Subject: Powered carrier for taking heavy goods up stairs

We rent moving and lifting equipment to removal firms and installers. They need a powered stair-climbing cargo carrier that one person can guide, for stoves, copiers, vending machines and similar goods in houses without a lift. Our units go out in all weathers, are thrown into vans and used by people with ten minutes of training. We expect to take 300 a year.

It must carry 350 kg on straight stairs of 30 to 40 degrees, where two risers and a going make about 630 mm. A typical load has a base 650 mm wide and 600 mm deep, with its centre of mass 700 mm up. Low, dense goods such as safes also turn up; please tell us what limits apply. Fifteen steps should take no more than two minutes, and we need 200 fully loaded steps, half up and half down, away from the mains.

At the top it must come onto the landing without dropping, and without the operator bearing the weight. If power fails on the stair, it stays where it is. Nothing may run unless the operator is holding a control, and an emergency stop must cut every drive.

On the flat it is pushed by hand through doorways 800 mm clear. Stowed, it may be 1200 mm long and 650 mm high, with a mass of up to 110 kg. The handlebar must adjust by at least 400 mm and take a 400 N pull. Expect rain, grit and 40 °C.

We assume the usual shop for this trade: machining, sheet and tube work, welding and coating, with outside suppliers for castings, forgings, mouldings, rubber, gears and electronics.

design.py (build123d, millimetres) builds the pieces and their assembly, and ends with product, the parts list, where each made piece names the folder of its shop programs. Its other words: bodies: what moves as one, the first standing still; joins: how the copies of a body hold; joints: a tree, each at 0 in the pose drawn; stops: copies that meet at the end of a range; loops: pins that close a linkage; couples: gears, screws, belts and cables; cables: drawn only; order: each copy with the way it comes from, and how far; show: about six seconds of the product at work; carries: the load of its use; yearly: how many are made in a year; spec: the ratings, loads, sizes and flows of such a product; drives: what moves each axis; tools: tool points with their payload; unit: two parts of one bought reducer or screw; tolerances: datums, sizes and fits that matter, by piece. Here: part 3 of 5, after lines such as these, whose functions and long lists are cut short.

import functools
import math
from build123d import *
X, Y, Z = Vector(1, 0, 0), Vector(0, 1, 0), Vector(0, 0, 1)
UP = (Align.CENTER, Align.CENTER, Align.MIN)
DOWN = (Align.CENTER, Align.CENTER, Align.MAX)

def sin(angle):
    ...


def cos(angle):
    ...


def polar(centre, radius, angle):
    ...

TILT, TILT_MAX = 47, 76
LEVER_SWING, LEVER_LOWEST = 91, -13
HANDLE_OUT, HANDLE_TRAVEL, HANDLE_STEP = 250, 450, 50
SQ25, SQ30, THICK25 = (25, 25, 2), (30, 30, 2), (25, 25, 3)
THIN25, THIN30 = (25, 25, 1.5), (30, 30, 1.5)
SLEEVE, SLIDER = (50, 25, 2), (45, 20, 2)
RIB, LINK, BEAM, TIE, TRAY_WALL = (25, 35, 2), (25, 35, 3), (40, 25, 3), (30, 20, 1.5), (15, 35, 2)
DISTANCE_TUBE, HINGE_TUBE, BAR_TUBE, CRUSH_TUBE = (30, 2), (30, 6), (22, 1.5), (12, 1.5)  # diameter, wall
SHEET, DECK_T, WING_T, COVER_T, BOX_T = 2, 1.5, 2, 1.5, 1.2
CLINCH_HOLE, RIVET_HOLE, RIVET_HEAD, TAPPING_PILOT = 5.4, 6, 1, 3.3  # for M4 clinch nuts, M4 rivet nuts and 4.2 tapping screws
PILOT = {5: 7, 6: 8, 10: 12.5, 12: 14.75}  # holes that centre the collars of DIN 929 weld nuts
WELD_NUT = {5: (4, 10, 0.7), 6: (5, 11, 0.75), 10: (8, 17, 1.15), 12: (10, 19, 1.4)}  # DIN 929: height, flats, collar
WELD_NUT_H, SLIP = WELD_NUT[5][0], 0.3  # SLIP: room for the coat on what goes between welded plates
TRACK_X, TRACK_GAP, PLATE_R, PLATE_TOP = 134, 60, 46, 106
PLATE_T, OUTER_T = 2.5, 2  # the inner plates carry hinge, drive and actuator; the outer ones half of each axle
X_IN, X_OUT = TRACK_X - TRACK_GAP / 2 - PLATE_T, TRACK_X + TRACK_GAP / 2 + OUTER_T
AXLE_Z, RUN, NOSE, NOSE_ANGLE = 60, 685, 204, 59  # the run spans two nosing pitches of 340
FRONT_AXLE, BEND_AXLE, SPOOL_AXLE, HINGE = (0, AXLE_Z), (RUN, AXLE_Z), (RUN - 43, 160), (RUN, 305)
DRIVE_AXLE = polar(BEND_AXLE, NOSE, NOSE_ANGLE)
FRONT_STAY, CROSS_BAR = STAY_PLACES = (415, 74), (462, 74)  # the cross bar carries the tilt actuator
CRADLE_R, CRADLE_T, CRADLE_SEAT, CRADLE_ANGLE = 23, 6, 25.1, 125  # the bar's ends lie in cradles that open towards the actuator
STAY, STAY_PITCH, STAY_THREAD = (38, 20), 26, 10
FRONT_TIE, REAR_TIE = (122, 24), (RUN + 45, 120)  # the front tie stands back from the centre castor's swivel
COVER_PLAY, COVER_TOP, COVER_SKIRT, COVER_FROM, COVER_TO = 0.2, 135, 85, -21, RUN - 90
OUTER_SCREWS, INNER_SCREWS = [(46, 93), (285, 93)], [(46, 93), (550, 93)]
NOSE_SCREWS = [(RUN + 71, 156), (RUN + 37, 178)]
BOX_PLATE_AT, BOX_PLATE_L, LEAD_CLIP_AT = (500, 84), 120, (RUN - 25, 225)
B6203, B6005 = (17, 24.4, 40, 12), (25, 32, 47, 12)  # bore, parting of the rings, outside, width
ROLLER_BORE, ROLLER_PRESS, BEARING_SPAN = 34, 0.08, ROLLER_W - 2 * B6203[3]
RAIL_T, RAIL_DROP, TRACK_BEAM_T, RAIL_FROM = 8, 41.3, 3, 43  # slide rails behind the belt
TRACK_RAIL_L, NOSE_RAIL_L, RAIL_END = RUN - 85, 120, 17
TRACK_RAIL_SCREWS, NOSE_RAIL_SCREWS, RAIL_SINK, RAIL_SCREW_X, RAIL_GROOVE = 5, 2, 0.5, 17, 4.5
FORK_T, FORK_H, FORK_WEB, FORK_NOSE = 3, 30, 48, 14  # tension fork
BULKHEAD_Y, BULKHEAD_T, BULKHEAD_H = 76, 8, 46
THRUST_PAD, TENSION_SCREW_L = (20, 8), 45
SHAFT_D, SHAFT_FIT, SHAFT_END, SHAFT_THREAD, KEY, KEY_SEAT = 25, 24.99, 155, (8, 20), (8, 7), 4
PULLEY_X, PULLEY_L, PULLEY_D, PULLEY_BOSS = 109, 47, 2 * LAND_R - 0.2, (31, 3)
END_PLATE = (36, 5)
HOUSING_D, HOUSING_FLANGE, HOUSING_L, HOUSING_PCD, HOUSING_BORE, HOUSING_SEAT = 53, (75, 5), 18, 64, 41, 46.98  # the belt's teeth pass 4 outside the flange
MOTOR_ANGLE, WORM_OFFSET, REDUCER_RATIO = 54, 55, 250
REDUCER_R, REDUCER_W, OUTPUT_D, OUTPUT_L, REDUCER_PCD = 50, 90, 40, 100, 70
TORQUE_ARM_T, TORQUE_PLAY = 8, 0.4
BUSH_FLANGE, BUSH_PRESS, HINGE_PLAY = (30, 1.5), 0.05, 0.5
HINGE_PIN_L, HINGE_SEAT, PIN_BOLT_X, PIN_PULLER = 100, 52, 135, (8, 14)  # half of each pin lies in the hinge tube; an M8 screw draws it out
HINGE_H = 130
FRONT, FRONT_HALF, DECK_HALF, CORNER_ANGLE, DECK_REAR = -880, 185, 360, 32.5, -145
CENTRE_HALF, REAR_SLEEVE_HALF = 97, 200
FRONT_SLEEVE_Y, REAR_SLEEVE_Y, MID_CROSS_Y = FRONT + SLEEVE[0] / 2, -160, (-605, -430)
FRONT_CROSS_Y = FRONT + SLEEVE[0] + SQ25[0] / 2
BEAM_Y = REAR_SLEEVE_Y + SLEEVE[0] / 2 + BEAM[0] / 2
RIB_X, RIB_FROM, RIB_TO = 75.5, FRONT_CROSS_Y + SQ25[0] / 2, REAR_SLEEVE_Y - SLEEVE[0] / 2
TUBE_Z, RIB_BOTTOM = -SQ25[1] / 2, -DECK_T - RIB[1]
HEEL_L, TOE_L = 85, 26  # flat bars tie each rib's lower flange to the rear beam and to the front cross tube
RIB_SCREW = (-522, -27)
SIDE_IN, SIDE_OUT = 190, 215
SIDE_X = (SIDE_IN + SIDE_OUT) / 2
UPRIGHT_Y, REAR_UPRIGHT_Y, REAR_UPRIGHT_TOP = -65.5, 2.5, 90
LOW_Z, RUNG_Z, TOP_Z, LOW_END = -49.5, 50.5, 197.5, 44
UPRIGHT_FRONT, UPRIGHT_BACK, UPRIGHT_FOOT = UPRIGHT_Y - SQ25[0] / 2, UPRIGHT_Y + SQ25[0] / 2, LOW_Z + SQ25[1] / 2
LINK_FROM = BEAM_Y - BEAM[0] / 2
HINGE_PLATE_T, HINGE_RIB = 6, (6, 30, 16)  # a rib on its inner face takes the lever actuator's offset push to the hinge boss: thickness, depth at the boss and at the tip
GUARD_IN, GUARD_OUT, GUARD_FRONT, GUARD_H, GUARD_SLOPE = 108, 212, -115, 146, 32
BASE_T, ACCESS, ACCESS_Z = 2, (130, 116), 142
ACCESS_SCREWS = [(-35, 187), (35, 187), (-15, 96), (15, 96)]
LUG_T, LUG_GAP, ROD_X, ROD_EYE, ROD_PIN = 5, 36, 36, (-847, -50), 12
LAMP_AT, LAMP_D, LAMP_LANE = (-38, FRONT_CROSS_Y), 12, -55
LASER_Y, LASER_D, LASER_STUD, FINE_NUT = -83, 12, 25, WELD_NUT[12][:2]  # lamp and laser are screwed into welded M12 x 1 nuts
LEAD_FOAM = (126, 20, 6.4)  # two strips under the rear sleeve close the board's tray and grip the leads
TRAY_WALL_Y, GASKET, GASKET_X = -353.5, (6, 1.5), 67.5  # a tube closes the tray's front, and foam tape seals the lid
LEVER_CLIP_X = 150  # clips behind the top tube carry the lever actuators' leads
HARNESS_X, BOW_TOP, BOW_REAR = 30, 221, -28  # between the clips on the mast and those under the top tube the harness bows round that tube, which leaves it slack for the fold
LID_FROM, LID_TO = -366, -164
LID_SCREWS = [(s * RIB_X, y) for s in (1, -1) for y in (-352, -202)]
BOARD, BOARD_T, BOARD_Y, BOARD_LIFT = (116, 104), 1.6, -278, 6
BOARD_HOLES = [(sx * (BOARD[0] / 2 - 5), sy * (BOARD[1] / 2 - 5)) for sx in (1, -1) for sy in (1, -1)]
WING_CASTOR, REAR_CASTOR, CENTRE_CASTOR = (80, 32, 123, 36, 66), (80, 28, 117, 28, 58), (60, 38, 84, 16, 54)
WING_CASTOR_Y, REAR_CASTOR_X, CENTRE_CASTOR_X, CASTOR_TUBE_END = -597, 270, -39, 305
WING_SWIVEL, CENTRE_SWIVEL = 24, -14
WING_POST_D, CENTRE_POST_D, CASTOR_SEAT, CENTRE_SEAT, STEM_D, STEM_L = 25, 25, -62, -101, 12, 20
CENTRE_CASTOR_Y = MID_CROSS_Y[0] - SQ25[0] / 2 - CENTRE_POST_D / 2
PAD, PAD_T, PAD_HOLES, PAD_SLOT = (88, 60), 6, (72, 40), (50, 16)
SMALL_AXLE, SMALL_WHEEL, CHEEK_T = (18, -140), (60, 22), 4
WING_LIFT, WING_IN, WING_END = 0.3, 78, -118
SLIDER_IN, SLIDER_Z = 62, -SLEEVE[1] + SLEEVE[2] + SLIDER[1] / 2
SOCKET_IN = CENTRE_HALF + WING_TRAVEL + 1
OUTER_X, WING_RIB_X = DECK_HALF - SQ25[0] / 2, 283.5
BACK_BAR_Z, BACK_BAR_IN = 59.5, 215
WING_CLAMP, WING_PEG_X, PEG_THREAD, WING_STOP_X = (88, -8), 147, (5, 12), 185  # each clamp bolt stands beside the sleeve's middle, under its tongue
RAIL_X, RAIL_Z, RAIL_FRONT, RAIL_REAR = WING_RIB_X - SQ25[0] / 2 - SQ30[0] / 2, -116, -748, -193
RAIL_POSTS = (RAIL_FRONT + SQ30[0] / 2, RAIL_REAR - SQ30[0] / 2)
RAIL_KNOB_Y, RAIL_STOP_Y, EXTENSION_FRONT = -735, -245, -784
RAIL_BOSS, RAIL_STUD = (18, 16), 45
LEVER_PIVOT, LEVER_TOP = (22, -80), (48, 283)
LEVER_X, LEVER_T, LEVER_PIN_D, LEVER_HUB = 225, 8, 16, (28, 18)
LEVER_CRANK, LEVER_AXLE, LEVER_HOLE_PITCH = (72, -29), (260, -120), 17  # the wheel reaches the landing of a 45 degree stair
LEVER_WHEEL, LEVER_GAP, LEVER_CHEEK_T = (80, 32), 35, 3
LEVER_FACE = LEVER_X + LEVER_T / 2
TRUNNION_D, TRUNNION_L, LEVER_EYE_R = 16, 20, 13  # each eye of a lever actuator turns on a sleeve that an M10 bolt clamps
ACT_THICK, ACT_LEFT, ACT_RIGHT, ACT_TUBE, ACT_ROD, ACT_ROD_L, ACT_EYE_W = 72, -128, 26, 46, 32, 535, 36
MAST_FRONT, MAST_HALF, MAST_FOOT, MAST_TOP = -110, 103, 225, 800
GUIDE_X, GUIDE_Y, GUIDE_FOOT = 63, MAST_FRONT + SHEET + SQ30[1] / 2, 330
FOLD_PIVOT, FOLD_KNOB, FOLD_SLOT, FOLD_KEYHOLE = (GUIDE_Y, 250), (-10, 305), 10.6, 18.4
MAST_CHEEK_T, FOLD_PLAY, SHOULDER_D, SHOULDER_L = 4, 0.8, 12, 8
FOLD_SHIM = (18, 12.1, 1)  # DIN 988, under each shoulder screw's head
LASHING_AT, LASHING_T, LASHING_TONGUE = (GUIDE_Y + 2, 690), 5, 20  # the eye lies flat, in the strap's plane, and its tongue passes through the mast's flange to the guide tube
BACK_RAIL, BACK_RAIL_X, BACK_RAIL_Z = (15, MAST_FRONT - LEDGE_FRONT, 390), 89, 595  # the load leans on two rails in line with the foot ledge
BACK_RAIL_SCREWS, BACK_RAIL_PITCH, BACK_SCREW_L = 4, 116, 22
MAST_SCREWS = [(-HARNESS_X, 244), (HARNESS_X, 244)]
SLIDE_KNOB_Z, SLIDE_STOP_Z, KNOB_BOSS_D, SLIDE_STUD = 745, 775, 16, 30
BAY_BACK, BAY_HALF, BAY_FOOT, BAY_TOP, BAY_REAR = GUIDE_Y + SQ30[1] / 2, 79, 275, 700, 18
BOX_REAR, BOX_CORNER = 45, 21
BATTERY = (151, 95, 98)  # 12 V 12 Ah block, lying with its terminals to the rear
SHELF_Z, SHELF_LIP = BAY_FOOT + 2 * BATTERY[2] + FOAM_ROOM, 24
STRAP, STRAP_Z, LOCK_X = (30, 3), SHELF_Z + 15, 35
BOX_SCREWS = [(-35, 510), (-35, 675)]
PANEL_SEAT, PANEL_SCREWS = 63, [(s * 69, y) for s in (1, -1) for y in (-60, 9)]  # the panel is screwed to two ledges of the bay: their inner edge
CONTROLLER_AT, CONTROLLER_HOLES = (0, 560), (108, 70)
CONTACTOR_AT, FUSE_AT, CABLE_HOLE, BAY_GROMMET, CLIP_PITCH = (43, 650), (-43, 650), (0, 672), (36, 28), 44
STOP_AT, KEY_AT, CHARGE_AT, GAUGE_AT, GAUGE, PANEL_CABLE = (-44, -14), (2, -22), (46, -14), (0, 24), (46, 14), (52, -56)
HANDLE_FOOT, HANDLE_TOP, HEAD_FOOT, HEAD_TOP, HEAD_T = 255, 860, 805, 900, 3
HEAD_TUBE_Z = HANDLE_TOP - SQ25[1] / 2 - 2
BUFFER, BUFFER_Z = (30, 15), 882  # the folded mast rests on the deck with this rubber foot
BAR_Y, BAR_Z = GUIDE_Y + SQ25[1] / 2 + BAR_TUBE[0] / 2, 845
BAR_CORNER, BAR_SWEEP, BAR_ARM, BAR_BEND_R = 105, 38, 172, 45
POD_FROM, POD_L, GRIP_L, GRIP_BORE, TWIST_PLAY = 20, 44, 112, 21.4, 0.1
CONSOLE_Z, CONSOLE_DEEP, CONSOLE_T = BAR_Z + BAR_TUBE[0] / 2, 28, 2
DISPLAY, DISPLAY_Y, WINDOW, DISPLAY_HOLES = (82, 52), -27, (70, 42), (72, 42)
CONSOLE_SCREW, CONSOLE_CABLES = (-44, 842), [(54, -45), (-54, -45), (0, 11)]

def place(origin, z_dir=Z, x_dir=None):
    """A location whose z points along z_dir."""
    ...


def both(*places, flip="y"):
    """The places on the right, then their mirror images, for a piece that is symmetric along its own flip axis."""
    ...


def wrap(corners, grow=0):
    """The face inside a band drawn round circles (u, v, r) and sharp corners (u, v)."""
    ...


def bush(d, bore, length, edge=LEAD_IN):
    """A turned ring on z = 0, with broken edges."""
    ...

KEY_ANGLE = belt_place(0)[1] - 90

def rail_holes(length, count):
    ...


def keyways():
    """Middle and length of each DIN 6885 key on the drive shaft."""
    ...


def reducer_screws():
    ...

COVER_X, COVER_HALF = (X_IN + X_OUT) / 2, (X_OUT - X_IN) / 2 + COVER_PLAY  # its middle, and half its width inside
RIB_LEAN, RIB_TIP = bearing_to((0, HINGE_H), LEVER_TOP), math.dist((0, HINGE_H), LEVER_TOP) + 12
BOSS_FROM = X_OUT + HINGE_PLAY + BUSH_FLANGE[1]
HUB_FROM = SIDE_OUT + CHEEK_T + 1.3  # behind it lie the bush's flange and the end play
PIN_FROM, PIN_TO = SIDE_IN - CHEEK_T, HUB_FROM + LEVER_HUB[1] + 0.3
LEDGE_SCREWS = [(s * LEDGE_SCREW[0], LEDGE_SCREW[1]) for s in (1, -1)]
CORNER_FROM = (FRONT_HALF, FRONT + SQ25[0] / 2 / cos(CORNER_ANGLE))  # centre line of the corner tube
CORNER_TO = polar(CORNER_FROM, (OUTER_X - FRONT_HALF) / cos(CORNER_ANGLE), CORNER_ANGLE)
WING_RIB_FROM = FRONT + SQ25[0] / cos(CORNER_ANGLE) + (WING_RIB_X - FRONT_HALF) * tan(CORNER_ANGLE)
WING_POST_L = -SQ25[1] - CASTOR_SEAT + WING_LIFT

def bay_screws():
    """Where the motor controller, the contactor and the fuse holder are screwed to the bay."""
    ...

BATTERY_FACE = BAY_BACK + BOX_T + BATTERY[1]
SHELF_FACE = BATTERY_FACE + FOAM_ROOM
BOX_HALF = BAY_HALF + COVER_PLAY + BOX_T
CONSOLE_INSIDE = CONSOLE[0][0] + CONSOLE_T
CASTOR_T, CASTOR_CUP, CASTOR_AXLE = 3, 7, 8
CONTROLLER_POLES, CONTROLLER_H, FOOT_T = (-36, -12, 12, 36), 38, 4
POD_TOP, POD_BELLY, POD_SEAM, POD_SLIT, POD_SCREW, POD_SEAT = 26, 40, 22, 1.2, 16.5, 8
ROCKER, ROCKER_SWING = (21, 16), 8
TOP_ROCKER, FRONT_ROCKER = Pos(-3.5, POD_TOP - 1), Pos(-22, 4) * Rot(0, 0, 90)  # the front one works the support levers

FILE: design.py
def make_rocker():
    half = ROCKER[0] / 2
    with BuildPart() as rocker:
        with BuildSketch():
            Polygon((-half, -3), (half, -3), (half, 7), (0, 4), (-half, 7), align=None)
            Circle(1.05, mode=Mode.SUBTRACT)
        extrude(amount=ROCKER[1] / 2, both=True)
    return rocker.part


def make_grip(bore=GRIP_BORE, end_play=0):
    deep = BAR_ARM - POD_FROM - POD_L + end_play
    with BuildPart() as tread:  # grooves that cross in diamonds
        with Locations(*(Pos(0, 0, z + shift) * Rot(lean, 0, 0) for z in range(26, 84, 18) for lean, shift in ((38, 0), (-38, 3)))):
            Box(40, 50, 1.2)
        Cylinder(15.2, GRIP_L, align=UP, mode=Mode.SUBTRACT)
    with BuildPart() as grip:
        with BuildSketch(Plane.XZ):
            Polygon((bore / 2, 0), (22, 0), (22, 3), (16, 8), (16, GRIP_L - 9), (17.5, GRIP_L - 7), (17.5, GRIP_L - 2), (15, GRIP_L), (0, GRIP_L), (0, deep), (bore / 2, deep), align=None)
        revolve(axis=Axis.Z)
        add(tread.part, mode=Mode.SUBTRACT)
    return grip.part


def make_lamp():
    with BuildPart() as lamp:
        Cylinder(8, 7, align=UP)
        fillet(lamp.edges().sort_by(Axis.Z)[-1], 5)
        Cylinder(LAMP_D / 2, FINE_NUT[0], align=DOWN)
    return lamp.part


def make_laser():
    with BuildPart() as laser:
        Cylinder(8, 10, align=UP)
        Cylinder(LASER_D / 2, LASER_STUD, align=DOWN)
        with Locations((0, 0, 10)):
            Cylinder(3, 2, align=DOWN, mode=Mode.SUBTRACT)
    return laser.part


LOCK_REACH = BOX_REAR + 0.5 - SHELF_FACE  # the barrel seats on the shelf, and the head stays clear of the cover


def make_cover_lock():
    with BuildPart() as lock:
        Cylinder(10, 6, align=UP)
        chamfer(lock.edges().sort_by(Axis.Z)[-1], 1.5)
        Cylinder(6, LOCK_REACH, align=DOWN)
        Cylinder(5 / 2, LOCK_REACH + 6, align=DOWN)
        with Locations((0, 0, 6)):
            Box(2, 8, 6, align=DOWN, mode=Mode.SUBTRACT)
    return lock.part


# ---------------------------------------------------------------- bought: standard parts
PITCH = {3: 0.5, 4: 0.7, 5: 0.8, 6: 1, 8: 1.25, 10: 1.5, 12: 1.75}
FLATS = {4: 7, 5: 8, 6: 10, 8: 13, 10: 16, 12: 18}
HEADS = {  # diameter and height by thread
    "ISO4762": {4: (7, 4), 5: (8.5, 5), 6: (10, 6), 8: (13, 8), 10: (16, 10)},
    "ISO7380": {3: (5.7, 1.65), 4: (7.6, 2.2), 5: (9.5, 2.75), 8: (14, 4.4), 10: (17.5, 5.5)},
    "ISO4017": {6: (10, 4), 8: (13, 5.3), 10: (16, 6.4), 12: (18, 7.5)},
    "ISO10642": {4: (8.96, 2.48), 5: (11.2, 3.1)},
}


@functools.cache
def make_screw(standard, d, length):
    head, high = HEADS[standard][d]
    with BuildPart() as screw:
        Cylinder(d / 2, length, align=DOWN)
        chamfer(screw.edges().sort_by(Axis.Z)[0], min(0.6, 0.12 * d))
        if standard == "ISO4017":
            with BuildSketch():
                RegularPolygon(head / 2, 6, major_radius=False)
            extrude(amount=high)
            return screw.part
        if standard == "ISO4762":
            Cylinder(head / 2, high, align=UP)
            chamfer(screw.edges().sort_by(Axis.Z)[-1], 0.08 * d)
        elif standard == "ISO7380":
            with BuildSketch(Plane.XZ):
                with BuildLine():
                    Polyline((0.2 * head, high), (0, high), (0, 0), (head / 2, 0), (head / 2, 0.15 * high))
                    ThreePointArc((head / 2, 0.15 * high), (0.38 * head, 0.66 * high), (0.2 * head, high))
                make_face()
            revolve(axis=Axis.Z)
        elif standard == "ISO10642":
            Cone(d / 2, head / 2, high, align=DOWN)
        with BuildSketch(Plane.XY.offset(0 if standard == "ISO10642" else high)):
            RegularPolygon((0.4 if standard == "ISO4762" else 0.26) * d, 6, major_radius=False)
        extrude(amount=-0.4 * d, mode=Mode.SUBTRACT)
    return screw.part


@functools.cache
def make_nut(d, height, collar=0, flats=None):
    flats = flats or FLATS[d]
    with BuildPart() as nut:
        with BuildSketch():
            RegularPolygon(flats / 2, 6, major_radius=False)
        extrude(amount=height)
        if collar:
            with Locations((0, 0, height)):
                Cone(0.47 * flats, 0.4 * flats, collar, align=UP)
        Hole(d / 2)
    return nut.part


def make_weld_nut(d):
    height, flats, collar = WELD_NUT[d]
    body = make_nut(d, height, flats=flats)
    with BuildPart() as nut:
        add(body)
        Cylinder(PILOT[d] / 2 - 0.05, collar, align=DOWN)
        Hole(d / 2)
    return nut.part


def make_wing_nut():
    with BuildPart() as nut:
        Cone(6, 4.8, 7.8, align=UP)
        for s in (1, -1):
            with BuildSketch(Plane.XZ):
                add(wrap([(s * 4.5, 4.5, 1), (s * 11, 11.5, 4)]))
            extrude(amount=1.2, both=True)
        Hole(3)
    return nut.part


def make_tapping_screw(length):
    with BuildPart() as screw:
        with BuildSketch(Plane.XZ):
            Polygon((0, -length), (0.4, -length), (2.1, 3.4 - length), (2.1, 0), (4, 0), (4, 2), (2.6, 3.5), (0, 3.5), align=None)
        revolve(axis=Axis.Z)
        with Locations((0, 0, 3.5)):
            with PolarLocations(0, 2, angular_range=180):
                Box(4, 0.8, 2, align=DOWN, mode=Mode.SUBTRACT)
    return screw.part


def make_clinch_nut():
    with BuildPart() as nut:
        Cylinder(7.9 / 2, 2, align=UP)
        Cylinder(CLINCH_HOLE / 2, 0.9, align=DOWN)
        Hole(4 / 2)
    return nut.part

def make_rivet_nut():
    with BuildPart() as nut:
        Cylinder(9 / 2, RIVET_HEAD, align=UP)
        Cylinder(RIVET_HOLE / 2, 10, align=DOWN)
        Hole(4 / 2)
        with Locations((0, 0, -5.5)):
            Cylinder(4.7 / 2, 10, align=UP, mode=Mode.SUBTRACT)
    return nut.part


def make_shoulder_screw():
    length = SHOULDER_L
    with BuildPart() as screw:
        with Locations((0, 0, length)):
            Cylinder(9, 8, align=UP)
        chamfer(screw.edges().sort_by(Axis.Z)[-1], 0.7)
        Cylinder(SHOULDER_D / 2, length, align=UP)
        Cylinder(10 / 2, 16, align=DOWN)
        with BuildSketch(Plane.XY.offset(length + 8)):
            RegularPolygon(3, 6, major_radius=False)
        extrude(amount=-5, mode=Mode.SUBTRACT)
    return screw.part


def make_star_knob(d, thread, stud):
    high = 0.65 * d
    with BuildPart() as knob:
        with BuildSketch(Plane.XY.offset(high / 2)) as star:
            Circle(d / 2)
            with PolarLocations(0.56 * d, 7):
                Circle(0.15 * d, mode=Mode.SUBTRACT)
            fillet(star.vertices(), 0.06 * d)
        extrude(amount=high / 2)
        chamfer(knob.faces().sort_by(Axis.Z)[-1].edges(), 1)
        Cylinder(0.18 * d, high / 2, align=UP)
        Cylinder(thread / 2, stud, align=DOWN)
    return knob.part


def make_round_knob():
    with BuildPart() as knob:
        with Locations((0, 0, 14)):
            Cylinder(21, 13, align=UP)
        fillet(knob.edges().sort_by(Axis.Z)[-1], 3)
        Cylinder(12, 8, align=UP)
        Cylinder(8, 14, align=UP)
        Cylinder(8 / 2, RAIL_STUD, align=DOWN)
    return knob.part


def make_flanged_bush(bore, d, length, flange, t):
    with BuildPart() as sleeve:
        Cylinder((d + BUSH_PRESS) / 2, length - t, align=DOWN)
        Cylinder(flange / 2, t, align=UP)
        Hole(bore / 2)
    return sleeve.part


def make_key(length):
    with BuildPart() as key:
        with BuildSketch():
            SlotOverall(length, KEY[0])
        extrude(amount=KEY[1])
    return key.part


def make_tube_plug(section):
    w, h, wall = section
    with BuildPart() as plug:
        with BuildSketch():
            RectangleRounded(w, h, wall + 1)
        extrude(amount=4)
        chamfer(plug.faces().sort_by(Axis.Z)[-1].edges(), 1)
        with BuildSketch():
            RectangleRounded(w - 2 * wall + 0.08, h - 2 * wall + 0.08, 1.04)  # over the ribs
            Rectangle(w - 2 * wall - 4, h - 2 * wall - 4, mode=Mode.SUBTRACT)
        extrude(amount=-12)
    return plug.part


def make_grommet(hole, bore, wall=BOX_T):
    with BuildPart() as grommet:
        with Locations((0, 0, 1), (0, 0, -wall - 1)):
            Cylinder(hole / 2 + min(2, hole / 6), 2)
        Cylinder(hole / 2, wall, align=DOWN)
        Hole(bore / 2)
    return grommet.part


HARNESS_CLIP, LEAD_CLIP = (18, 12, 1.4, 17, 5.3), (6, 10, 1.2, 11, 4.4)  # loop, width, band, reach, hole


def make_cable_clip(d, width, band, reach, hole):
    with BuildPart() as clip:
        with BuildSketch(Plane.XZ):
            with Locations((-reach, d / 2 + band)):
                Circle(d / 2 + band)
            with Locations((1 - reach, 0)):
                Rectangle(reach + width / 2 - 1, 2 * band, align=Align.MIN)
            with Locations((-reach, d / 2 + band)):
                Circle(d / 2, mode=Mode.SUBTRACT)
        extrude(amount=width / 2, both=True)
        Hole(hole / 2)
    return clip.part


def make_inner_ring(size):
    return bush(size[1], size[0], size[3], 0)


def make_outer_ring(size):
    return bush(size[2], size[1] + 0.6, size[3], 0.3)


# ---------------------------------------------------------------- where each copy stands
def across(y, z, x=0):
    return place((x, y, z), X)


def along(x, y, z):
    return place((x, y, z), Y)


def on(frame, places):
    return [frame * p for p in places]


def each(frames, *places):
    return [frame * p for frame in frames for p in places]


def up(*heights):
    return [Pos(0, 0, z) for z in heights]


def down(*heights):
    return [place((0, 0, z), -Z) for z in heights]


def pair(x, y=0, z=0):
    return [Pos(x, y, z), Pos(-x, y, z)]


def deck_at(tilt):
    return Pos(0, *HINGE) * Rot(-tilt, 0, 0) * Pos(0, 0, -HINGE_H)


def point(frame, x=0, y=0, z=0):
    return (frame * Pos(x, y, z)).position


def way(frame, direction=Z):
    return point(frame, *direction) - frame.position


DECK = deck_at(TILT)
WING, HANDLE = DECK * Pos(0, 0, WING_LIFT), DECK * Pos(0, 0, HANDLE_OUT)
TRACKS, COVERS = pair(TRACK_X), pair(COVER_X)
RUNS = pair(TRACK_X, RAIL_FROM, AXLE_Z + RAIL_T - RAIL_DROP)
NOSES = each(pair(TRACK_X, *BEND_AXLE), Rot(NOSE_ANGLE, 0, 0) * Pos(0, (NOSE - NOSE_RAIL_L) / 2, RAIL_T - RAIL_DROP))
FRONT_IDLERS, BEND_IDLERS, SPOOLS = (both(across(*axle, TRACK_X)) for axle in (FRONT_AXLE, BEND_AXLE, SPOOL_AXLE))
ROLLERS, STAYS = FRONT_IDLERS + BEND_IDLERS + SPOOLS, both(*(across(*stay, X_OUT - OUTER_T) for stay in STAY_PLACES))
SHAFT = across(*DRIVE_AXLE) * Rot(0, 0, KEY_ANGLE)
SHAFT_SIDES, HOUSINGS = both(SHAFT), both(across(*DRIVE_AXLE, PULLEY_X))
MOTOR = place((0, *polar(DRIVE_AXLE, WORM_OFFSET, MOTOR_ANGLE + 90)), (0, -cos(MOTOR_ANGLE), -sin(MOTOR_ANGLE)))
PIN_BOLTS = pair(PIN_BOLT_X, *HINGE)
LEAD_CLIP_PLACE = across(*LEAD_CLIP_AT, -X_IN)
COVER_FACE = COVER_HALF + COVER_T


def actuator_length(tilt):
    return (point(deck_at(tilt), ROD_X, *ROD_EYE) - Vector(ROD_X, *CROSS_BAR)).length


def lever_at(swing):
    return Pos(LEVER_X, *LEVER_PIVOT) * Rot(swing, 0, 0)


def lever_reach(swing):
    """From the upper pin of a lever's actuator to its crank."""
    return point(lever_at(swing), 0, *LEVER_CRANK) - Vector(LEVER_X, *LEVER_TOP)


ACTUATOR = place((ROD_X, *CROSS_BAR), point(DECK, ROD_X, *ROD_EYE) - Vector(ROD_X, *CROSS_BAR))
ROD_PIN_AT, LUG_FACE = DECK * across(*ROD_EYE, ROD_X), LUG_GAP / 2 + LUG_T
LEVER = lever_at(LEVER_SWING)
LEVERS, CRANKS = on(DECK, both(LEVER, flip="x")), on(DECK, both(LEVER * across(*LEVER_CRANK, LEVER_T / 2)))
LEVER_AXLES, LEVER_HUBS = on(DECK, both(LEVER * across(*LEVER_AXLE, LEVER_T / 2))), on(DECK, both(across(*LEVER_PIVOT, HUB_FROM)))
LEVER_ACTUATORS = on(DECK, both(place((LEVER_FACE + TRUNNION_L / 2, *LEVER_TOP), lever_reach(LEVER_SWING))))
TRUNNIONS = on(DECK, both(across(*LEVER_TOP, LEVER_FACE))) + CRANKS
SMALL_WHEELS = on(DECK, both(across(*SMALL_AXLE, SIDE_X)))
WING_CASTORS, REAR_CASTORS = on(DECK, pair(OUTER_X, WING_CASTOR_Y, CASTOR_SEAT)), on(DECK, pair(REAR_CASTOR_X, UPRIGHT_Y, CASTOR_SEAT - PAD_T))
CENTRE_CASTORS = [DECK * Pos(CENTRE_CASTOR_X, CENTRE_CASTOR_Y, CENTRE_SEAT)]
WING_FORKS, CENTRE_FORKS = [WING_CASTORS[0] * Rot(0, 0, WING_SWIVEL), WING_CASTORS[1]], each(CENTRE_CASTORS, Rot(0, 0, CENTRE_SWIVEL))
WING_STOPS, SLIDE_STOPS = on(DECK, both(place((WING_STOP_X, REAR_SLEEVE_Y, -SLEEVE[1]), -Z))), on(DECK, both(along(GUIDE_X, BAY_BACK, SLIDE_STOP_Z)))
FRONT_SLIDERS = [Pos(0, FRONT_SLEEVE_Y, 0) * Rot(0, 0, turn) for turn in (0, 180)]
CLAMPS = on(DECK, each(FRONT_SLIDERS, place((*WING_CLAMP, -SLEEVE[1]), -Z)))
SLIDER_FLOOR, WING_CLAMP_L = SLIDER_Z - SLIDER[1] / 2, 30
RAIL_BOLTS = on(WING, both(*(place((RAIL_X - SQ30[0] / 2, y, TUBE_Z), -X) for y in RAIL_POSTS)))
RAIL_KNOBS = on(WING, both(across(RAIL_KNOB_Y, RAIL_Z, RAIL_X + SQ30[0] / 2)))
RAIL_STOPS = on(WING, both(place((RAIL_X - SQ30[0] / 2, RAIL_STOP_Y, RAIL_Z), -X)))  # heads inwards: they clear the tracks when the wings are in
EXTENSION_X = RAIL_X - (THIN30[0] - 2 * THIN30[2] - THIN25[0]) / 2  # pressed to the far wall by its knob
EXTENSIONS = on(WING, both(along(EXTENSION_X, EXTENSION_FRONT, RAIL_Z)))
LID = DECK * Pos(0, 0, RIB_BOTTOM - RIVET_HEAD - COVER_T)
FOAM_Y = LID_TO - LEAD_FOAM[1] / 2
LEVER_CLIPS = on(DECK, both(place((LEVER_CLIP_X, UPRIGHT_BACK + RIVET_HEAD, TOP_Z), Y, Z)))
HARNESS_CLIPS = on(DECK, both(place((HARNESS_X, UPRIGHT_Y, TOP_Z - SQ25[1] / 2 - RIVET_HEAD), -Z)))
BOARD_AT = LID * Pos(0, BOARD_Y, BOARD_LIFT)
LASER_X = SIDE_IN - FINE_NUT[1] / 2
LAMP_NUT, LASER_NUT = DECK * place((*LAMP_AT, -SQ25[1]), -Z), DECK * place((LASER_X, LASER_Y, FINE_NUT[0] - LINK[1]), -Z, Y)
CLIPS = on(DECK, both(along(MAST_SCREWS[1][0], MAST_FRONT + SHEET, MAST_SCREWS[1][1])))
BACK_RAILS = on(DECK, pair(BACK_RAIL_X, MAST_FRONT, BACK_RAIL_Z))
FOLD_PINS, FOLD_KNOBS = (on(DECK, both(across(*at, MAST_HALF - SHEET))) for at in (FOLD_PIVOT, FOLD_KNOB))
SLIDE_KNOBS = on(DECK, both(across(GUIDE_Y, SLIDE_KNOB_Z, GUIDE_X + SQ30[0] / 2)))
BAY_FACE = BAY_BACK + BOX_T
CONTROLLER = DECK * place((CONTROLLER_AT[0], BAY_FACE, CONTROLLER_AT[1]), Y, Z)
CONTACTOR, FUSE, CABLE_WAY = (DECK * along(x, BAY_FACE, z) for x, z in (CONTACTOR_AT, FUSE_AT, CABLE_HOLE))
BATTERY_X = BATTERY[0] / 2 + BOX_T - BAY_HALF  # the side pad presses them to the left wall
BATTERIES = [DECK * Pos(BATTERY_X, BATTERY_FACE, BAY_FOOT + (k + 0.5) * BATTERY[2]) for k in (0, 1)]
STOP, KEY_SWITCH, CHARGE, GAUGE_PLACE, PANEL_GROMMET = (DECK * Pos(*at, BAY_TOP) for at in (STOP_AT, KEY_AT, CHARGE_AT, GAUGE_AT, PANEL_CABLE))
CONSOLE_FLOOR = HANDLE * Pos(0, 0, CONSOLE_Z - CONSOLE_DEEP)
BUFFER_ROOT = GUIDE_Y - SQ25[1] / 2 - HEAD_T
ARM = place((BAR_CORNER, BAR_Y, BAR_Z), (cos(BAR_SWEEP), sin(BAR_SWEEP), 0), (-sin(BAR_SWEEP), cos(BAR_SWEEP), 0))
PODS = on(HANDLE, both(ARM * Pos(0, 0, POD_FROM + POD_L / 2), flip="z"))
GRIPS = on(HANDLE, both(ARM * Pos(0, 0, POD_FROM + POD_L)))


def rail_screws(frames, length, count, z, direction):
    return each(frames, *(place((x, y, z), direction) for x, y in rail_holes(length, count)))


def wheels(castors, size):
    return each(castors, across(size[3], size[0] / 2 - size[2]))


AT = {
    # track frame
    "Inner side plate": pair(X_IN + PLATE_T / 2),
    "Outer side plate": pair(X_OUT - OUTER_T / 2),
    "Track beam": RUNS,
    "Nose beam": NOSES,
    "Bulkhead": both(place((TRACK_X, BULKHEAD_Y + BULKHEAD_T, AXLE_Z), -Y), flip="x"),
    "Front tie": [across(*FRONT_TIE, -X_IN)],
    "Rear tie": [across(*REAR_TIE, -X_IN) * Rot(0, 0, MOTOR_ANGLE)],
    "Box plate": pair(TRACK_X, *BOX_PLATE_AT),
    "Hinge tube": [across(*HINGE)],
    "Cradle": both(across(*CROSS_BAR, X_IN - CRADLE_T) * Rot(0, 0, CRADLE_ANGLE)),
    "Track beam weld nut": rail_screws(RUNS, TRACK_RAIL_L, TRACK_RAIL_SCREWS, TRACK_BEAM_T, Z),
    "Nose beam weld nut": rail_screws(NOSES, NOSE_RAIL_L, NOSE_RAIL_SCREWS, TRACK_BEAM_T, Z),
    "Inner plate weld nut": both(*(across(*at, X_IN + PLATE_T) for at in INNER_SCREWS)),
    "Outer plate weld nut": both(*(place((X_OUT - OUTER_T, *at), -X) for at in OUTER_SCREWS + NOSE_SCREWS)),
    "Clip clinch nut": [LEAD_CLIP_PLACE * down(-PLATE_T)[0]],
    "Lead clip": [LEAD_CLIP_PLACE],
    "Lead clip screw": [LEAD_CLIP_PLACE * Pos(0, 0, 2 * LEAD_CLIP[2])],
    "Track rail": RUNS,
    "Nose rail": NOSES,
    "Rail screw, thread lock": rail_screws(RUNS, TRACK_RAIL_L, TRACK_RAIL_SCREWS, RAIL_SINK - RAIL_T, -Z) + rail_screws(NOSES, NOSE_RAIL_L, NOSE_RAIL_SCREWS, RAIL_SINK - RAIL_T, -Z),
    "Stay block": STAYS,
    "Stay screw": each(STAYS, *pair(STAY_PITCH / 2, 0, OUTER_T)),
    "Stay bolt": each(STAYS[::2], *up(OUTER_T)),
    "Stay nut": each(STAYS[::2], *down(-TRACK_GAP - PLATE_T)),
    "Cross bar": [across(*CROSS_BAR)],
    "Cross bar bolt, thread lock": each(STAYS[1::2], *up(OUTER_T)),
    "Short eye spacer": [across(*CROSS_BAR, ROD_X + ACT_EYE_W / 2 + HINGE_PLAY)],
    "Long eye spacer": [across(*CROSS_BAR, CRADLE_T - X_IN)],
    "Right track cover": COVERS[:1],
    "Left track cover": COVERS[1:],
    "Right nose cover": COVERS[:1],
    "Left nose cover": COVERS[1:],
    "Cover screw": both(*(across(*at, COVER_X + COVER_FACE) for at in OUTER_SCREWS + NOSE_SCREWS), *(place((COVER_X - COVER_FACE, *at), -X) for at in INNER_SCREWS)),
    # rollers and belts
    "Idler": FRONT_IDLERS + BEND_IDLERS,
    "Return roller": SPOOLS,
    "Roller bearing inner ring": each(ROLLERS, *up(BEARING_SPAN / 2), *down(-BEARING_SPAN / 2)),
    "Roller bearing outer ring": each(ROLLERS, *up(BEARING_SPAN / 2), *down(-BEARING_SPAN / 2)),
    "Front axle": FRONT_IDLERS,
    "Roller axle": BEND_IDLERS + SPOOLS,
    "Tension fork": both(place((TRACK_X, FORK_WEB + FORK_T, AXLE_Z), -Y), flip="x"),
    "Thrust pad": both(place((TRACK_X, FORK_WEB + FORK_T + THRUST_PAD[1] / 2, AXLE_Z), X, Z)),
    "Tension screw": both(along(TRACK_X, FORK_WEB + FORK_T + THRUST_PAD[1] + TENSION_SCREW_L, AXLE_Z)),
    "Tension nut": both(along(TRACK_X, BULKHEAD_Y + BULKHEAD_T, AXLE_Z)),
    "Front axle bolt": each(FRONT_IDLERS, *up(X_OUT - TRACK_X + 2)),  # its head stands on a washer, so that the rail passes it with the wing in
    "Axle bolt": each(BEND_IDLERS + SPOOLS, *up(X_OUT - TRACK_X)),
    "Axle washer": each(FRONT_IDLERS, *up(X_OUT - TRACK_X)) + each(BEND_IDLERS + SPOOLS, *down(X_IN - TRACK_X)),
    "Axle nut": each(FRONT_IDLERS, *down(X_IN - TRACK_X)) + each(BEND_IDLERS + SPOOLS, *down(X_IN - TRACK_X - 2)),
    "Belt": TRACKS,
    # track drive
    "Drive shaft": [SHAFT],
    "Reducer key": [SHAFT * place((SHAFT_D / 2 - KEY_SEAT, 0, 0), X, Z)],
    "Pulley key": [SHAFT * place((SHAFT_D / 2 - KEY_SEAT, 0, middle), X, Z) for middle, length in keyways()[1:]],
    "Shaft spacer": each(SHAFT_SIDES, *up(OUTPUT_L / 2)),
    "Bearing housing": HOUSINGS,
    "Housing screw": each(HOUSINGS, *PolarLocations(HOUSING_PCD / 2, 4).locations),
    "Housing nut": each(HOUSINGS, *(spot * down(-HOUSING_FLANGE[1] - PLATE_T)[0] * Rot(0, 0, 30) for spot in PolarLocations(HOUSING_PCD / 2, 4).locations)),
    "Shaft bearing inner ring": each(HOUSINGS, *up(-B6005[3])),
    "Shaft bearing outer ring": each(HOUSINGS, *up(-B6005[3])),
    "Drive pulley": each(SHAFT_SIDES, *up(PULLEY_X)),
    "Pulley end plate": each(SHAFT_SIDES, *up(PULLEY_X + PULLEY_L)),
    "Pulley screw, thread lock": each(SHAFT_SIDES, *up(PULLEY_X + PULLEY_L + END_PLATE[1])),
    "Reducer case": [MOTOR],
    "Reducer output": [SHAFT],
    "Reducer worm": [MOTOR],
    "Motor stator": [MOTOR],
    "Motor rotor": [MOTOR],
    "Motor brake": [MOTOR],
    "Brake cover": [MOTOR],
    "Motor grommet": [MOTOR],
    "Torque arm": [Pos(REDUCER_W / 2, 0, 0)],
    "Torque arm screw, thread lock": [across(*at, REDUCER_W / 2 + TORQUE_ARM_T) for at in reducer_screws()],
    # hinge and tilt actuator
    "Hinge pin": both(across(*HINGE, X_OUT)),
    "Pin bolt": each(PIN_BOLTS, *up(HINGE_TUBE[0] / 2)),
    "Pin nut": each(PIN_BOLTS, *down(-HINGE_TUBE[0] / 2)),
    "Hinge bush": both(across(*HINGE, SIDE_OUT), place((BOSS_FROM, *HINGE), -X)),
    "Actuator gear case": [ACTUATOR],
    "Actuator gasket": [ACTUATOR],
    "Actuator motor": [ACTUATOR],
    "Actuator tube": [ACTUATOR],
    "Actuator rod": [ACTUATOR * Pos(0, 0, actuator_length(TILT))],
    "Eye sleeve": on(ROD_PIN_AT, up(-LUG_GAP / 2)),
    "Rod bolt": on(ROD_PIN_AT, up(LUG_FACE + 2.5)),
    "Rod washer": on(ROD_PIN_AT, up(LUG_FACE) + down(-LUG_FACE)),
    "Rod nut": on(ROD_PIN_AT, down(-LUG_FACE - 2.5)),
    # tilt frame
    "Front sleeve": [DECK * across(FRONT_SLEEVE_Y, TUBE_Z, -CENTRE_HALF)],
    "Rear sleeve": [DECK * across(REAR_SLEEVE_Y, TUBE_Z, -REAR_SLEEVE_HALF)],
    "Front cross tube": [DECK * across(FRONT_CROSS_Y, TUBE_Z, -RIB_X - RIB[0] / 2)],
    "Middle cross tube": [DECK * across(y, TUBE_Z - DECK_T, RIB[0] / 2 - RIB_X) for y in MID_CROSS_Y],
    "Tray wall": [DECK * across(TRAY_WALL_Y, RIB_BOTTOM + RIB[1] / 2, RIB[0] / 2 - RIB_X)],
    "Rear beam": [DECK * across(BEAM_Y, TUBE_Z, -SIDE_IN)],
    "Rib": on(DECK, both(along(RIB_X, RIB_FROM, RIB_BOTTOM + RIB[1] / 2), flip="x")),
    "Rib heel": on(DECK, both(along(RIB_X, RIB_TO, (RIB_BOTTOM - SLEEVE[1]) / 2))),
    "Rib toe": on(DECK, both(along(RIB_X, RIB_FROM - TOE_L, (RIB_BOTTOM - SLEEVE[1]) / 2))),
    "Centre panel": [DECK * Pos(0, RIB_FROM, 0)],
    "Rod lug": on(DECK * Pos(ROD_X, *ROD_EYE), pair(LUG_FACE - LUG_T / 2)),
    "Centre post": each(CENTRE_CASTORS, *up((-DECK_T - CENTRE_SEAT) / 2)),
    "Clamp weld nut": CLAMPS,
    "Wing stop weld nut": WING_STOPS,
    "Side link": on(DECK, both(along(SIDE_X, LINK_FROM, -RIB[1] / 2))),
    "Front upright": on(DECK, pair(SIDE_X, UPRIGHT_Y, UPRIGHT_FOOT)),
    "Rear upright": on(DECK, pair(SIDE_X, REAR_UPRIGHT_Y, UPRIGHT_FOOT)),
    "Rung": on(DECK, both(along(SIDE_X, UPRIGHT_BACK, RUNG_Z))),
    "Low tube": on(DECK, both(along(SIDE_X, UPRIGHT_BACK, LOW_Z))),
    "Castor tube": on(DECK, both(across(UPRIGHT_Y, LOW_Z, SIDE_IN))),
    "Gusset": on(DECK, both(Pos(SIDE_OUT, UPRIGHT_Y, UPRIGHT_FOOT))),
    "Top tube": [DECK * across(UPRIGHT_Y, TOP_Z, -SIDE_OUT)],
    "Castor pad": each(REAR_CASTORS, *up(PAD_T)),
    "Hinge plate": on(DECK, pair(SIDE_OUT - HINGE_PLATE_T / 2)),
    "Hinge boss": both(across(*HINGE, BOSS_FROM)),
    "Hinge rib": on(DECK, both(place((SIDE_OUT - HINGE_PLATE_T, 0, HINGE_H), (0, -sin(RIB_LEAN), cos(RIB_LEAN)), (0, cos(RIB_LEAN), sin(RIB_LEAN))), flip="z")),
    "Actuator boss": on(DECK, both(across(*LEVER_TOP, SIDE_OUT))),
    "Wheel cheek": on(DECK, both(Pos(SIDE_OUT + CHEEK_T / 2, 0, 0), Pos(SIDE_IN - CHEEK_T / 2, 0, 0), flip="x")),
    "Lever pin": on(DECK, both(across(*LEVER_PIVOT, (PIN_FROM + PIN_TO) / 2))),
    "Guard": on(DECK, pair((GUARD_IN + GUARD_OUT) / 2)),
    "Base plate": [DECK * Pos(0, GUARD_FRONT, 0)],
    "Mast cheek": on(DECK, pair(MAST_HALF + FOLD_PLAY + MAST_CHEEK_T / 2)),
    "Access weld nut": [DECK * along(x, GUARD_FRONT + BASE_T, z) for x, z in ACCESS_SCREWS + LEDGE_SCREWS],
    "Lamp weld nut": [LAMP_NUT],
    "Laser weld nut": [LASER_NUT],
    "Access cover": [DECK * Pos(0, GUARD_FRONT, 0)],
    "Access screw": [DECK * place((x, GUARD_FRONT - COVER_T, z), -Y) for x, z in ACCESS_SCREWS],
    "Foot ledge": [DECK],
    "Ledge screw": [DECK * place((x, GUARD_FRONT - SHEET, z), -Y) for x, z in LEDGE_SCREWS],
    "Rib screw": on(DECK, both(*(place((RIB_X + s * RIB[0] / 2, *RIB_SCREW), X * s) for s in (1, -1)))),
    "Lid rivet nut": [DECK * place((x, y, RIB_BOTTOM), -Z) for x, y in LID_SCREWS],
    "Board lid": [LID],
    "Lid gasket": [LID * Pos(0, 0, COVER_T)],
    "Lid screw": [LID * place((x, y, 0), -Z) for x, y in LID_SCREWS],
    "Standoff": [BOARD_AT * Pos(x, y, -BOARD_LIFT) for x, y in BOARD_HOLES],
    "Control board": [BOARD_AT],
    "Board screw": [BOARD_AT * Pos(x, y, BOARD_T) for x, y in BOARD_HOLES],
    "Lead foam": [DECK * place((0, FOAM_Y, -SLEEVE[1]), -Z), LID * Pos(0, FOAM_Y, COVER_T)],
    "Clip rivet nut": each(LEVER_CLIPS + HARNESS_CLIPS, *up(-RIVET_HEAD)),
    "Harness clip": HARNESS_CLIPS,
    "Harness clip screw": each(HARNESS_CLIPS, *up(2 * HARNESS_CLIP[2])),
    "Lever lead clip": LEVER_CLIPS,
    "Lever clip screw": each(LEVER_CLIPS, *up(2 * LEAD_CLIP[2])),
    "Lamp": [LAMP_NUT * Pos(0, 0, FINE_NUT[0])],
    "Front grommet": [DECK * along(LAMP_AT[0], RIB_FROM, TUBE_Z)],
    "Lamp grommet": [DECK * place((LAMP_LANE, y + s * section[0] / 2, -DECK_T - section[1] / 2), Y * s)
                     for y, section in zip((*MID_CROSS_Y, TRAY_WALL_Y), (SQ25, SQ25, TRAY_WALL)) for s in (1, -1)],
    "Line laser": [LASER_NUT * Pos(0, 0, FINE_NUT[0])],
    # castors and small wheels
    "Wing castor head": WING_CASTORS,
    "Wing castor fork": WING_FORKS,
    "Wing castor wheel": wheels(WING_FORKS, WING_CASTOR),
    "Wing castor tyre": wheels(WING_FORKS, WING_CASTOR),
    "Rear castor head": REAR_CASTORS,
    "Rear castor fork": REAR_CASTORS,
    "Rear castor wheel": wheels(REAR_CASTORS, REAR_CASTOR),
    "Rear castor tyre": wheels(REAR_CASTORS, REAR_CASTOR),
    "Castor screw, thread lock": each(REAR_CASTORS, *(spot * down(-CASTOR_T)[0] for spot in GridLocations(*PAD_HOLES, 2, 2).locations)),
    "Centre castor head": CENTRE_CASTORS,
    "Centre castor fork": CENTRE_FORKS,
    "Centre castor wheel": wheels(CENTRE_FORKS, CENTRE_CASTOR),
    "Centre castor tyre": wheels(CENTRE_FORKS, CENTRE_CASTOR),
    "Small wheel": SMALL_WHEELS,
    "Small wheel tyre": SMALL_WHEELS,
    "Small wheel sleeve": each(SMALL_WHEELS, *up(-SQ25[0] / 2)),
    "Small wheel bolt": each(SMALL_WHEELS, *up(SQ25[0] / 2 + CHEEK_T)),
    "Small wheel nut": each(SMALL_WHEELS, *down(-SQ25[0] / 2 - CHEEK_T)),
    # support levers
    "Lever": LEVERS,
    "Lever hub": LEVER_HUBS,
    "Lever cheek": LEVER_AXLES,
    "Lever bush": each(LEVER_HUBS, *down(0)),
    "Lever washer": each(LEVER_HUBS, *up(PIN_TO - HUB_FROM)),
    "Lever screw, thread lock": each(LEVER_HUBS, *up(PIN_TO - HUB_FROM + 2)),
    "Lever wheel": each(LEVER_AXLES, *up(LEVER_GAP / 2)),
    "Lever wheel tyre": each(LEVER_AXLES, *up(LEVER_GAP / 2)),
    "Lever wheel sleeve": LEVER_AXLES,
    "Lever wheel bolt": each(LEVER_AXLES, *up(LEVER_GAP + LEVER_CHEEK_T)),
    "Lever wheel nut": each(LEVER_AXLES, *down(-LEVER_T)),
    "Lever actuator motor": LEVER_ACTUATORS,
    "Lever actuator body": LEVER_ACTUATORS,
    "Lever actuator rod": each(LEVER_ACTUATORS, *up(lever_reach(LEVER_SWING).length)),
    "Trunnion": TRUNNIONS,
    "Trunnion washer": each(TRUNNIONS, *up(TRUNNION_L)),
    "Trunnion bolt, thread lock": each(TRUNNIONS, *up(TRUNNION_L + 2)),
    "Crank nut": each(CRANKS, *down(-LEVER_T)),
    # wings
    "Wing sheet": on(WING, both(Pos(0, 0, WING_T / 2), flip="z")),
    "Wing socket": on(WING, both(across(FRONT_SLEEVE_Y, TUBE_Z, SOCKET_IN))),
    "Front slider": on(WING, each(FRONT_SLIDERS, *up(SLIDER_Z))),
    "Rear slider": on(WING, both(across(REAR_SLEEVE_Y, SLIDER_Z, SLIDER_IN), flip="x")),
    "Corner tube": on(WING, both(place((*CORNER_FROM, TUBE_Z), (cos(CORNER_ANGLE), sin(CORNER_ANGLE), 0), (sin(CORNER_ANGLE), -cos(CORNER_ANGLE), 0)))),
    "Outer tube": on(WING, both(along(*CORNER_TO, TUBE_Z))),
    "Wing rib": on(WING, both(along(WING_RIB_X, WING_RIB_FROM, TUBE_Z))),
    "Back post": on(WING, pair(OUTER_X, WING_END - SQ25[0] / 2)),
    "Back bar": on(WING, both(across(WING_END - SQ25[0] / 2, BACK_BAR_Z, BACK_BAR_IN))),
    "Castor post": each(WING_CASTORS, *up(WING_POST_L / 2)),
    "Rail": on(WING, both(along(RAIL_X, RAIL_FRONT, RAIL_Z))),
    "Rail post": on(WING, both(*(Pos(RAIL_X, y, RAIL_Z + SQ30[1] / 2) for y in RAIL_POSTS))),
    "Rail boss": RAIL_KNOBS,
    "Post sleeve": each(RAIL_BOLTS, *down(0)),
    "Stop sleeve": each(RAIL_STOPS, *down(0)),
    "Rail washer": RAIL_BOLTS[:2] + RAIL_STOPS[:1] + RAIL_BOLTS[2:] + RAIL_STOPS[1:],
    "Rail bolt": each(RAIL_BOLTS, *up(1.6)),
    "Rail nut": each(RAIL_BOLTS, *down(-SQ25[0] - SQ30[0])),
    "Rail extension": EXTENSIONS,
    "Rail knob": each(RAIL_KNOBS, *up(RAIL_STUD + EXTENSION_X - THIN25[0] / 2 + THIN25[2] - RAIL_X - SQ30[0] / 2)),
    "Rail stop bolt": each(RAIL_STOPS, *up(1.6)),
    "Rail stop nut": each(RAIL_STOPS, *down(-SQ30[0])),
    "Wing plug": on(WING, both(place((EXTENSION_X, EXTENSION_FRONT, RAIL_Z), -Y), across(WING_END - SQ25[0] / 2, BACK_BAR_Z, DECK_HALF))),
    "Wing peg": on(WING, each(FRONT_SLIDERS, place((WING_PEG_X, 0, SLIDER_FLOOR), -Z))),  # sunk, so that it passes into the sleeve
    "Wing stop screw": each(WING_STOPS, *up(WELD_NUT_H)),
    "Wing clamp bolt": on(WING, each(FRONT_SLIDERS, place((*WING_CLAMP, SLIDER_FLOOR - WING_CLAMP_L), -Z))),
    "Wing nut": each(CLAMPS, Pos(0, 0, 5) * Rot(0, 0, 60)),
    # mast and battery box
    "Mast": [DECK],
    "Guide tube": on(DECK, pair(GUIDE_X, GUIDE_Y, GUIDE_FOOT)),
    "Lashing eye": on(DECK, both(Pos(MAST_HALF, *LASHING_AT))),
    "Battery bay": [DECK],
    "Box floor": [DECK * Pos(0, 0, BAY_FOOT)],
    "Shelf": [DECK * Pos(0, 0, SHELF_Z)],
    "Mast weld nut": each(FOLD_KNOBS, *down(0)),
    "Pivot nut": each(FOLD_PINS, *down(0)),
    "Knob boss": SLIDE_KNOBS,

    "Slide stop weld nut": SLIDE_STOPS,
    "Shelf weld nut": [DECK * place((x, SHELF_FACE - BOX_T, STRAP_Z), -Y) for x in (0, LOCK_X)],
    "Bay clinch nut": on(DECK, [*(place((x, BAY_BACK, z), -Y) for x, z in bay_screws()), *both(*(place((BAY_HALF - BOX_T, *at), -X) for at in BOX_SCREWS))]),
    "Panel clinch nut": [DECK * place((*at, BAY_TOP - 2 * BOX_T), -Z) for at in PANEL_SCREWS],
    "Fold shim": each(FOLD_PINS, *up(SHOULDER_L - FOLD_SHIM[2])),
    "Fold screw, thread lock": FOLD_PINS,
    "Fold knob": each(FOLD_KNOBS, *up(SHEET)),
    "Slide knob": [SLIDE_KNOBS[0] * Pos(0, 0, SLIDE_STUD - (SQ30[0] - SQ25[0]) / 2), SLIDE_KNOBS[1] * Pos(0, 0, MAST_HALF - GUIDE_X - SQ30[0] / 2)],  # one clamps, one locks
    "Slide stop screw": each(SLIDE_STOPS, *up(WELD_NUT_H)),
    "Back rail": BACK_RAILS,
    "Back rail screw": each(each(BACK_RAILS, along(0, SHEET, 0)), *GridLocations(0, BACK_RAIL_PITCH, 1, BACK_RAIL_SCREWS).locations),
    "Edge trim": [DECK * Pos(0, MAST_FRONT + SHEET / 2, MAST_FOOT)],
    "Cable clip": CLIPS,
    "Clip screw": each(CLIPS, *down(-SHEET)),
    "Clip nut": each(CLIPS, *up(2 * HARNESS_CLIP[2])),
    "Battery": BATTERIES,
    "Battery strap": [DECK * Pos(0, SHELF_FACE, 0)],
    "Foam pad": on(DECK, [place((BATTERY_X, BATTERY_FACE - BATTERY[1] / 2, SHELF_Z), -Z), place((BAY_HALF - BOX_T, BATTERY_FACE - BATTERY[1] / 2, BAY_FOOT + BATTERY[2]), -X, Z),
                          place((0, SHELF_FACE, BAY_FOOT + BATTERY[2]), -Y, Z)]),
    "Strap screw": [DECK * along(0, SHELF_FACE + STRAP[1], STRAP_Z)],
    "Motor controller": [CONTROLLER],
    "Contactor": [CONTACTOR],
    "Fuse holder": [FUSE],
    "Bay screw": [DECK * along(x, BAY_FACE + FOOT_T, z) for x, z in bay_screws()],
    "Bay grommet": [CABLE_WAY],
    "Battery cover": [DECK],
    "Box screw": on(DECK, both(*(across(*at, BOX_HALF) for at in BOX_SCREWS))),
    "Cover lock": [DECK * along(LOCK_X, SHELF_FACE + LOCK_REACH, STRAP_Z)],
    "Control panel": [DECK],
    "Panel screw": [DECK * Pos(*at, BAY_TOP) for at in PANEL_SCREWS],
    "Emergency stop body": [STOP],
    "Emergency stop head": [STOP],
    "Key switch": [KEY_SWITCH],
    "Switch key": [KEY_SWITCH],
    "Charging socket": [CHARGE],
    "Panel nut": each([STOP, KEY_SWITCH, CHARGE], *down(-BOX_T)),
    "Battery gauge": [GAUGE_PLACE],
    "Grommet": [PANEL_GROMMET, *(CONSOLE_FLOOR * place((*at, 0), -Z) for at in CONSOLE_CABLES)],
    # handle
    "Handle tube": on(HANDLE, pair(GUIDE_X, GUIDE_Y, HANDLE_FOOT)),
    "Head plate": [HANDLE * Pos(0, GUIDE_Y - SQ25[1] / 2, 0)],
    "Head tube": [HANDLE * across(GUIDE_Y, HEAD_TUBE_Z, THIN25[0] / 2 - GUIDE_X)],
    "Mast buffer": [HANDLE * place((0, BUFFER_ROOT, BUFFER_Z), -Y)],
    "Handlebar": [HANDLE * Pos(0, BAR_Y, BAR_Z)],
    "Right hand guard": [HANDLE * Pos(0, 0, BAR_Z)],
    "Left hand guard": [HANDLE * Pos(0, 0, BAR_Z)],
    "Console": [HANDLE * Pos(0, 0, CONSOLE_Z)],
    "Console floor": [CONSOLE_FLOOR],
    "Console clinch nut": on(HANDLE, both(place((CONSOLE_INSIDE - COVER_PLAY - BOX_T, *CONSOLE_SCREW), -X))),
    "Console screw, thread lock": on(HANDLE, both(across(*CONSOLE_SCREW, CONSOLE_INSIDE + CONSOLE_T))),
    "Tilt display": [CONSOLE_FLOOR * Pos(0, DISPLAY_Y, BOX_T)],
    "Display screw": on(CONSOLE_FLOOR * Pos(0, DISPLAY_Y, 0), each(GridLocations(*DISPLAY_HOLES, 2, 2).locations, *down(0))),
    "Handle plug": on(HANDLE, pair(GUIDE_X, GUIDE_Y, HANDLE_TOP)),
    "Tilt switch pod": PODS[:1],
    "Throttle pod": PODS[1:],
    "Tilt rocker": [PODS[0] * TOP_ROCKER],
    "Lever rocker": [PODS[0] * FRONT_ROCKER],
    "Direction rocker": [PODS[1] * TOP_ROCKER],
    "Pod screw": each(PODS, place((POD_SCREW, -POD_SEAT, 0), -Y)),
    "Grip": GRIPS[:1],
    "Throttle grip": GRIPS[1:],
}


# ---------------------------------------------------------------- pieces
def xyz(v):
    return [round(c, 5) + 0 for c in Vector(v)]


def copies(*names):
    return [f"{name}-{k + 1}" for name in names for k in range(len(AT[name]))]


def share(k, parts, *names):
    """The k-th of so many equal shares of each piece's copies; share 0 of 2 is the right side."""
    return [c for name in names for n, c in enumerate(copies(name)) if n * parts // len(AT[name]) == k]


def made(material, finish, *names):
    return {name: {"folder": name.lower().replace(" ", "_"), "material": material, "finish": finish} for name in names}


def standard(size, *names, finish="zinc steel"):
    return {name: {"bought": size, "finish": finish} for name in names}


def unit(title, parts, **more):
    """A bought unit: {piece: (material, finish, grams, threads ...)}."""
    return {name: {"bought": title, "material": material, "finish": finish, "grams": grams, **({"threads": threads} if threads else {}), **more}
            for name, (material, finish, grams, *threads) in parts.items()}


def thread(male, d, start, end, pitch=None, at=(0, 0)):
    return {"male": male, "d": d, "pitch": pitch or PITCH[d], "from": [*at, start], "to": [*at, end]}


def weld_thread(d, pitch=None):
    return thread(False, d, -WELD_NUT[d][2], WELD_NUT[d][0], pitch)


def seat(face, d, z, band="H7"):
    """Tolerances of a turned piece that seats on a face and has one close bore."""
    return {"general": "ISO 2768-mK", "datums": [list(face), [0, d / 2, z]], "features": [{"at": [0, d / 2, z], "size": band, "ra": 1.6}]}


def castor(name, title, grams, tyre, *threads):
    head, fork, wheel, tread = grams
    return unit(title, {f"{name} castor head": ("zinc steel", "zinc steel", head, *threads), f"{name} castor fork": ("zinc steel", "zinc steel", fork),
                        f"{name} castor wheel": ("PA6", "#8b8d90 plastic", wheel), f"{name} castor tyre": ("polyurethane", tyre, tread)})


BLACK, BLACK_PLASTIC, GREY_CASE, BLUE = "#26262b paint", "black plastic", "#9a9ea3 paint", "#1f7fd0 plastic"
S235, S355, DC01, AL, ZINC = "mild steel S235", "structural steel S355", "steel DC01", "aluminium 6061-T6", "zinc steel"
REDUCER_THREADS = [{"male": False, "d": 8, "pitch": PITCH[8], "from": [REDUCER_W / 2, *at], "to": [REDUCER_W / 2 - 14, *at]}
                   for at in (polar((-WORM_OFFSET, 0), REDUCER_PCD / 2, 45 + 90 * k) for k in range(4))]
POD_THREAD = {"male": False, "d": 4, "pitch": PITCH[4], "from": [POD_SCREW, POD_SLIT / 2, 0], "to": [POD_SCREW, POD_SEAT + 3, 0]}
PIECES = {
    **made(S355, BLACK, "Inner side plate", "Outer side plate", "Rod lug", "Hinge plate", "Wheel cheek", "Lever", "Hinge rib", "Rib", "Rib heel", "Rear beam", "Side link",
           "Front upright", "Rear upright", "Rung", "Low tube", "Castor tube", "Top tube", "Hinge boss", "Actuator boss", "Lever pin", "Lever hub", "Hinge tube", "Track beam", "Nose beam", "Box plate",
           "Front sleeve", "Rear sleeve", "Wing socket", "Front slider", "Rear slider", "Corner tube", "Outer tube", "Right hand guard", "Left hand guard", "Cradle", "Front cross tube", "Rib toe",
           "Wing sheet", "Gusset", "Lashing eye"),
    **made("high-strength steel S700MC", BLACK, "Mast cheek"),  # S355 would yield under a full pull with the handle fully out
    **made(S235, BLACK, "Bulkhead", "Front tie", "Rear tie", "Middle cross tube", "Tray wall", "Centre panel", "Centre post", "Castor pad", "Base plate", "Lever cheek", "Wing rib",
           "Back post", "Back bar", "Castor post", "Rail", "Rail post", "Rail boss", "Guide tube", "Knob boss", "Handle tube", "Head plate", "Head tube", "Handlebar", "Mast"),
    **made(DC01, BLACK, "Guard", "Foot ledge", "Battery bay", "Box floor", "Shelf", "Console", "Console floor"),
    **made("aluminium 5052-H32", BLACK, "Right track cover", "Left track cover", "Right nose cover", "Left nose cover", "Battery cover", "Access cover", "Board lid", "Battery strap"),
    **made(AL, BLACK, "Torque arm", "Rail extension", "Short eye spacer", "Long eye spacer"),
    **made(DC01, "#1c2f9c paint", "Control panel"),
    **made(S235, ZINC, "Tension fork", "Thrust pad", "Shaft spacer", "Pulley end plate", "Post sleeve", "Stop sleeve", "Small wheel sleeve", "Lever wheel sleeve"),
    **made("free-cutting steel 11SMnPb30", ZINC, "Eye sleeve", "Trunnion"),
    **made("free-cutting steel 11SMnPb30", "blackened steel", "Front axle", "Roller axle"),
    **made("steel C45", "blackened steel", "Drive shaft", "Hinge pin", "Cross bar"),
    **made(AL, "aluminium", "Stay block", "Drive pulley", "Bearing housing"),
    **made("acetal (POM)", BLACK_PLASTIC, "Idler", "Return roller"),
    **made("HDPE", BLACK_PLASTIC, "Track rail", "Nose rail", "Back rail"),
    **made("FR4", "green", "Control board"),
    **standard("ISO10642 M5x16", "Rail screw, thread lock"),
    **standard("ISO10642 M4x16", "Housing screw"),
    **standard("ISO7380 M3x6", "Board screw", "Display screw"),
    **standard("ISO7380 M4x8", "Lead clip screw", "Bay screw", "Box screw", "Panel screw", "Console screw, thread lock"),
    **standard("ISO7380 M4x10", "Stay screw"),
    **standard("ISO7380 M4x16", "Lid screw", "Lever clip screw", "Harness clip screw"),
    **standard("ISO7380 M5x10", "Cover screw", "Access screw"),
    **standard("ISO7380 M5x12", "Clip screw", "Strap screw"),
    **standard("ISO7380 M8x16", "Lever screw, thread lock"),
    **standard("ISO7380 M8x45", "Small wheel bolt", "Rail stop bolt"),
    **standard("ISO7380 M8x60", "Lever wheel bolt"),
    **standard("ISO7380 M8x70", "Rail bolt", finish="blackened steel"),
    **standard("ISO7380 M8x20", "Pulley screw, thread lock"),
    **standard("ISO7380 M10x80", "Axle bolt", "Stay bolt", "Cross bar bolt, thread lock"),
    **standard("ISO4762 M4x16", "Pod screw", finish="blackened steel"),
    **standard("TAPPING 4.2x9.5", "Rib screw"),
    **standard("TAPPING 4.2x22", "Back rail screw"),
    **standard("ISO10642 M5x10", "Wing peg"),
    **standard("ISO4762 M5x10", "Wing stop screw", "Slide stop screw", "Ledge screw"),
    **standard("ISO4762 M6x40", "Pin bolt"),
    **standard("ISO4762 M8x20", "Torque arm screw, thread lock"),
    **standard("ISO4762 M10x80", "Front axle bolt"),
    **standard("ISO4017 M6x10", "Castor screw, thread lock"),
    **standard("ISO4017 M6x30", "Wing clamp bolt"),
    **standard("ISO4017 M8x45", "Tension screw"),
    **standard("ISO4017 M10x35", "Trunnion bolt, thread lock"),
    **standard("ISO4017 M12x70", "Rod bolt"),
    **standard("ISO4032 M5", "Clip nut"),
    **standard("ISO4032 M8", "Tension nut"),
    **standard("ISO4035 M10", "Crank nut"),
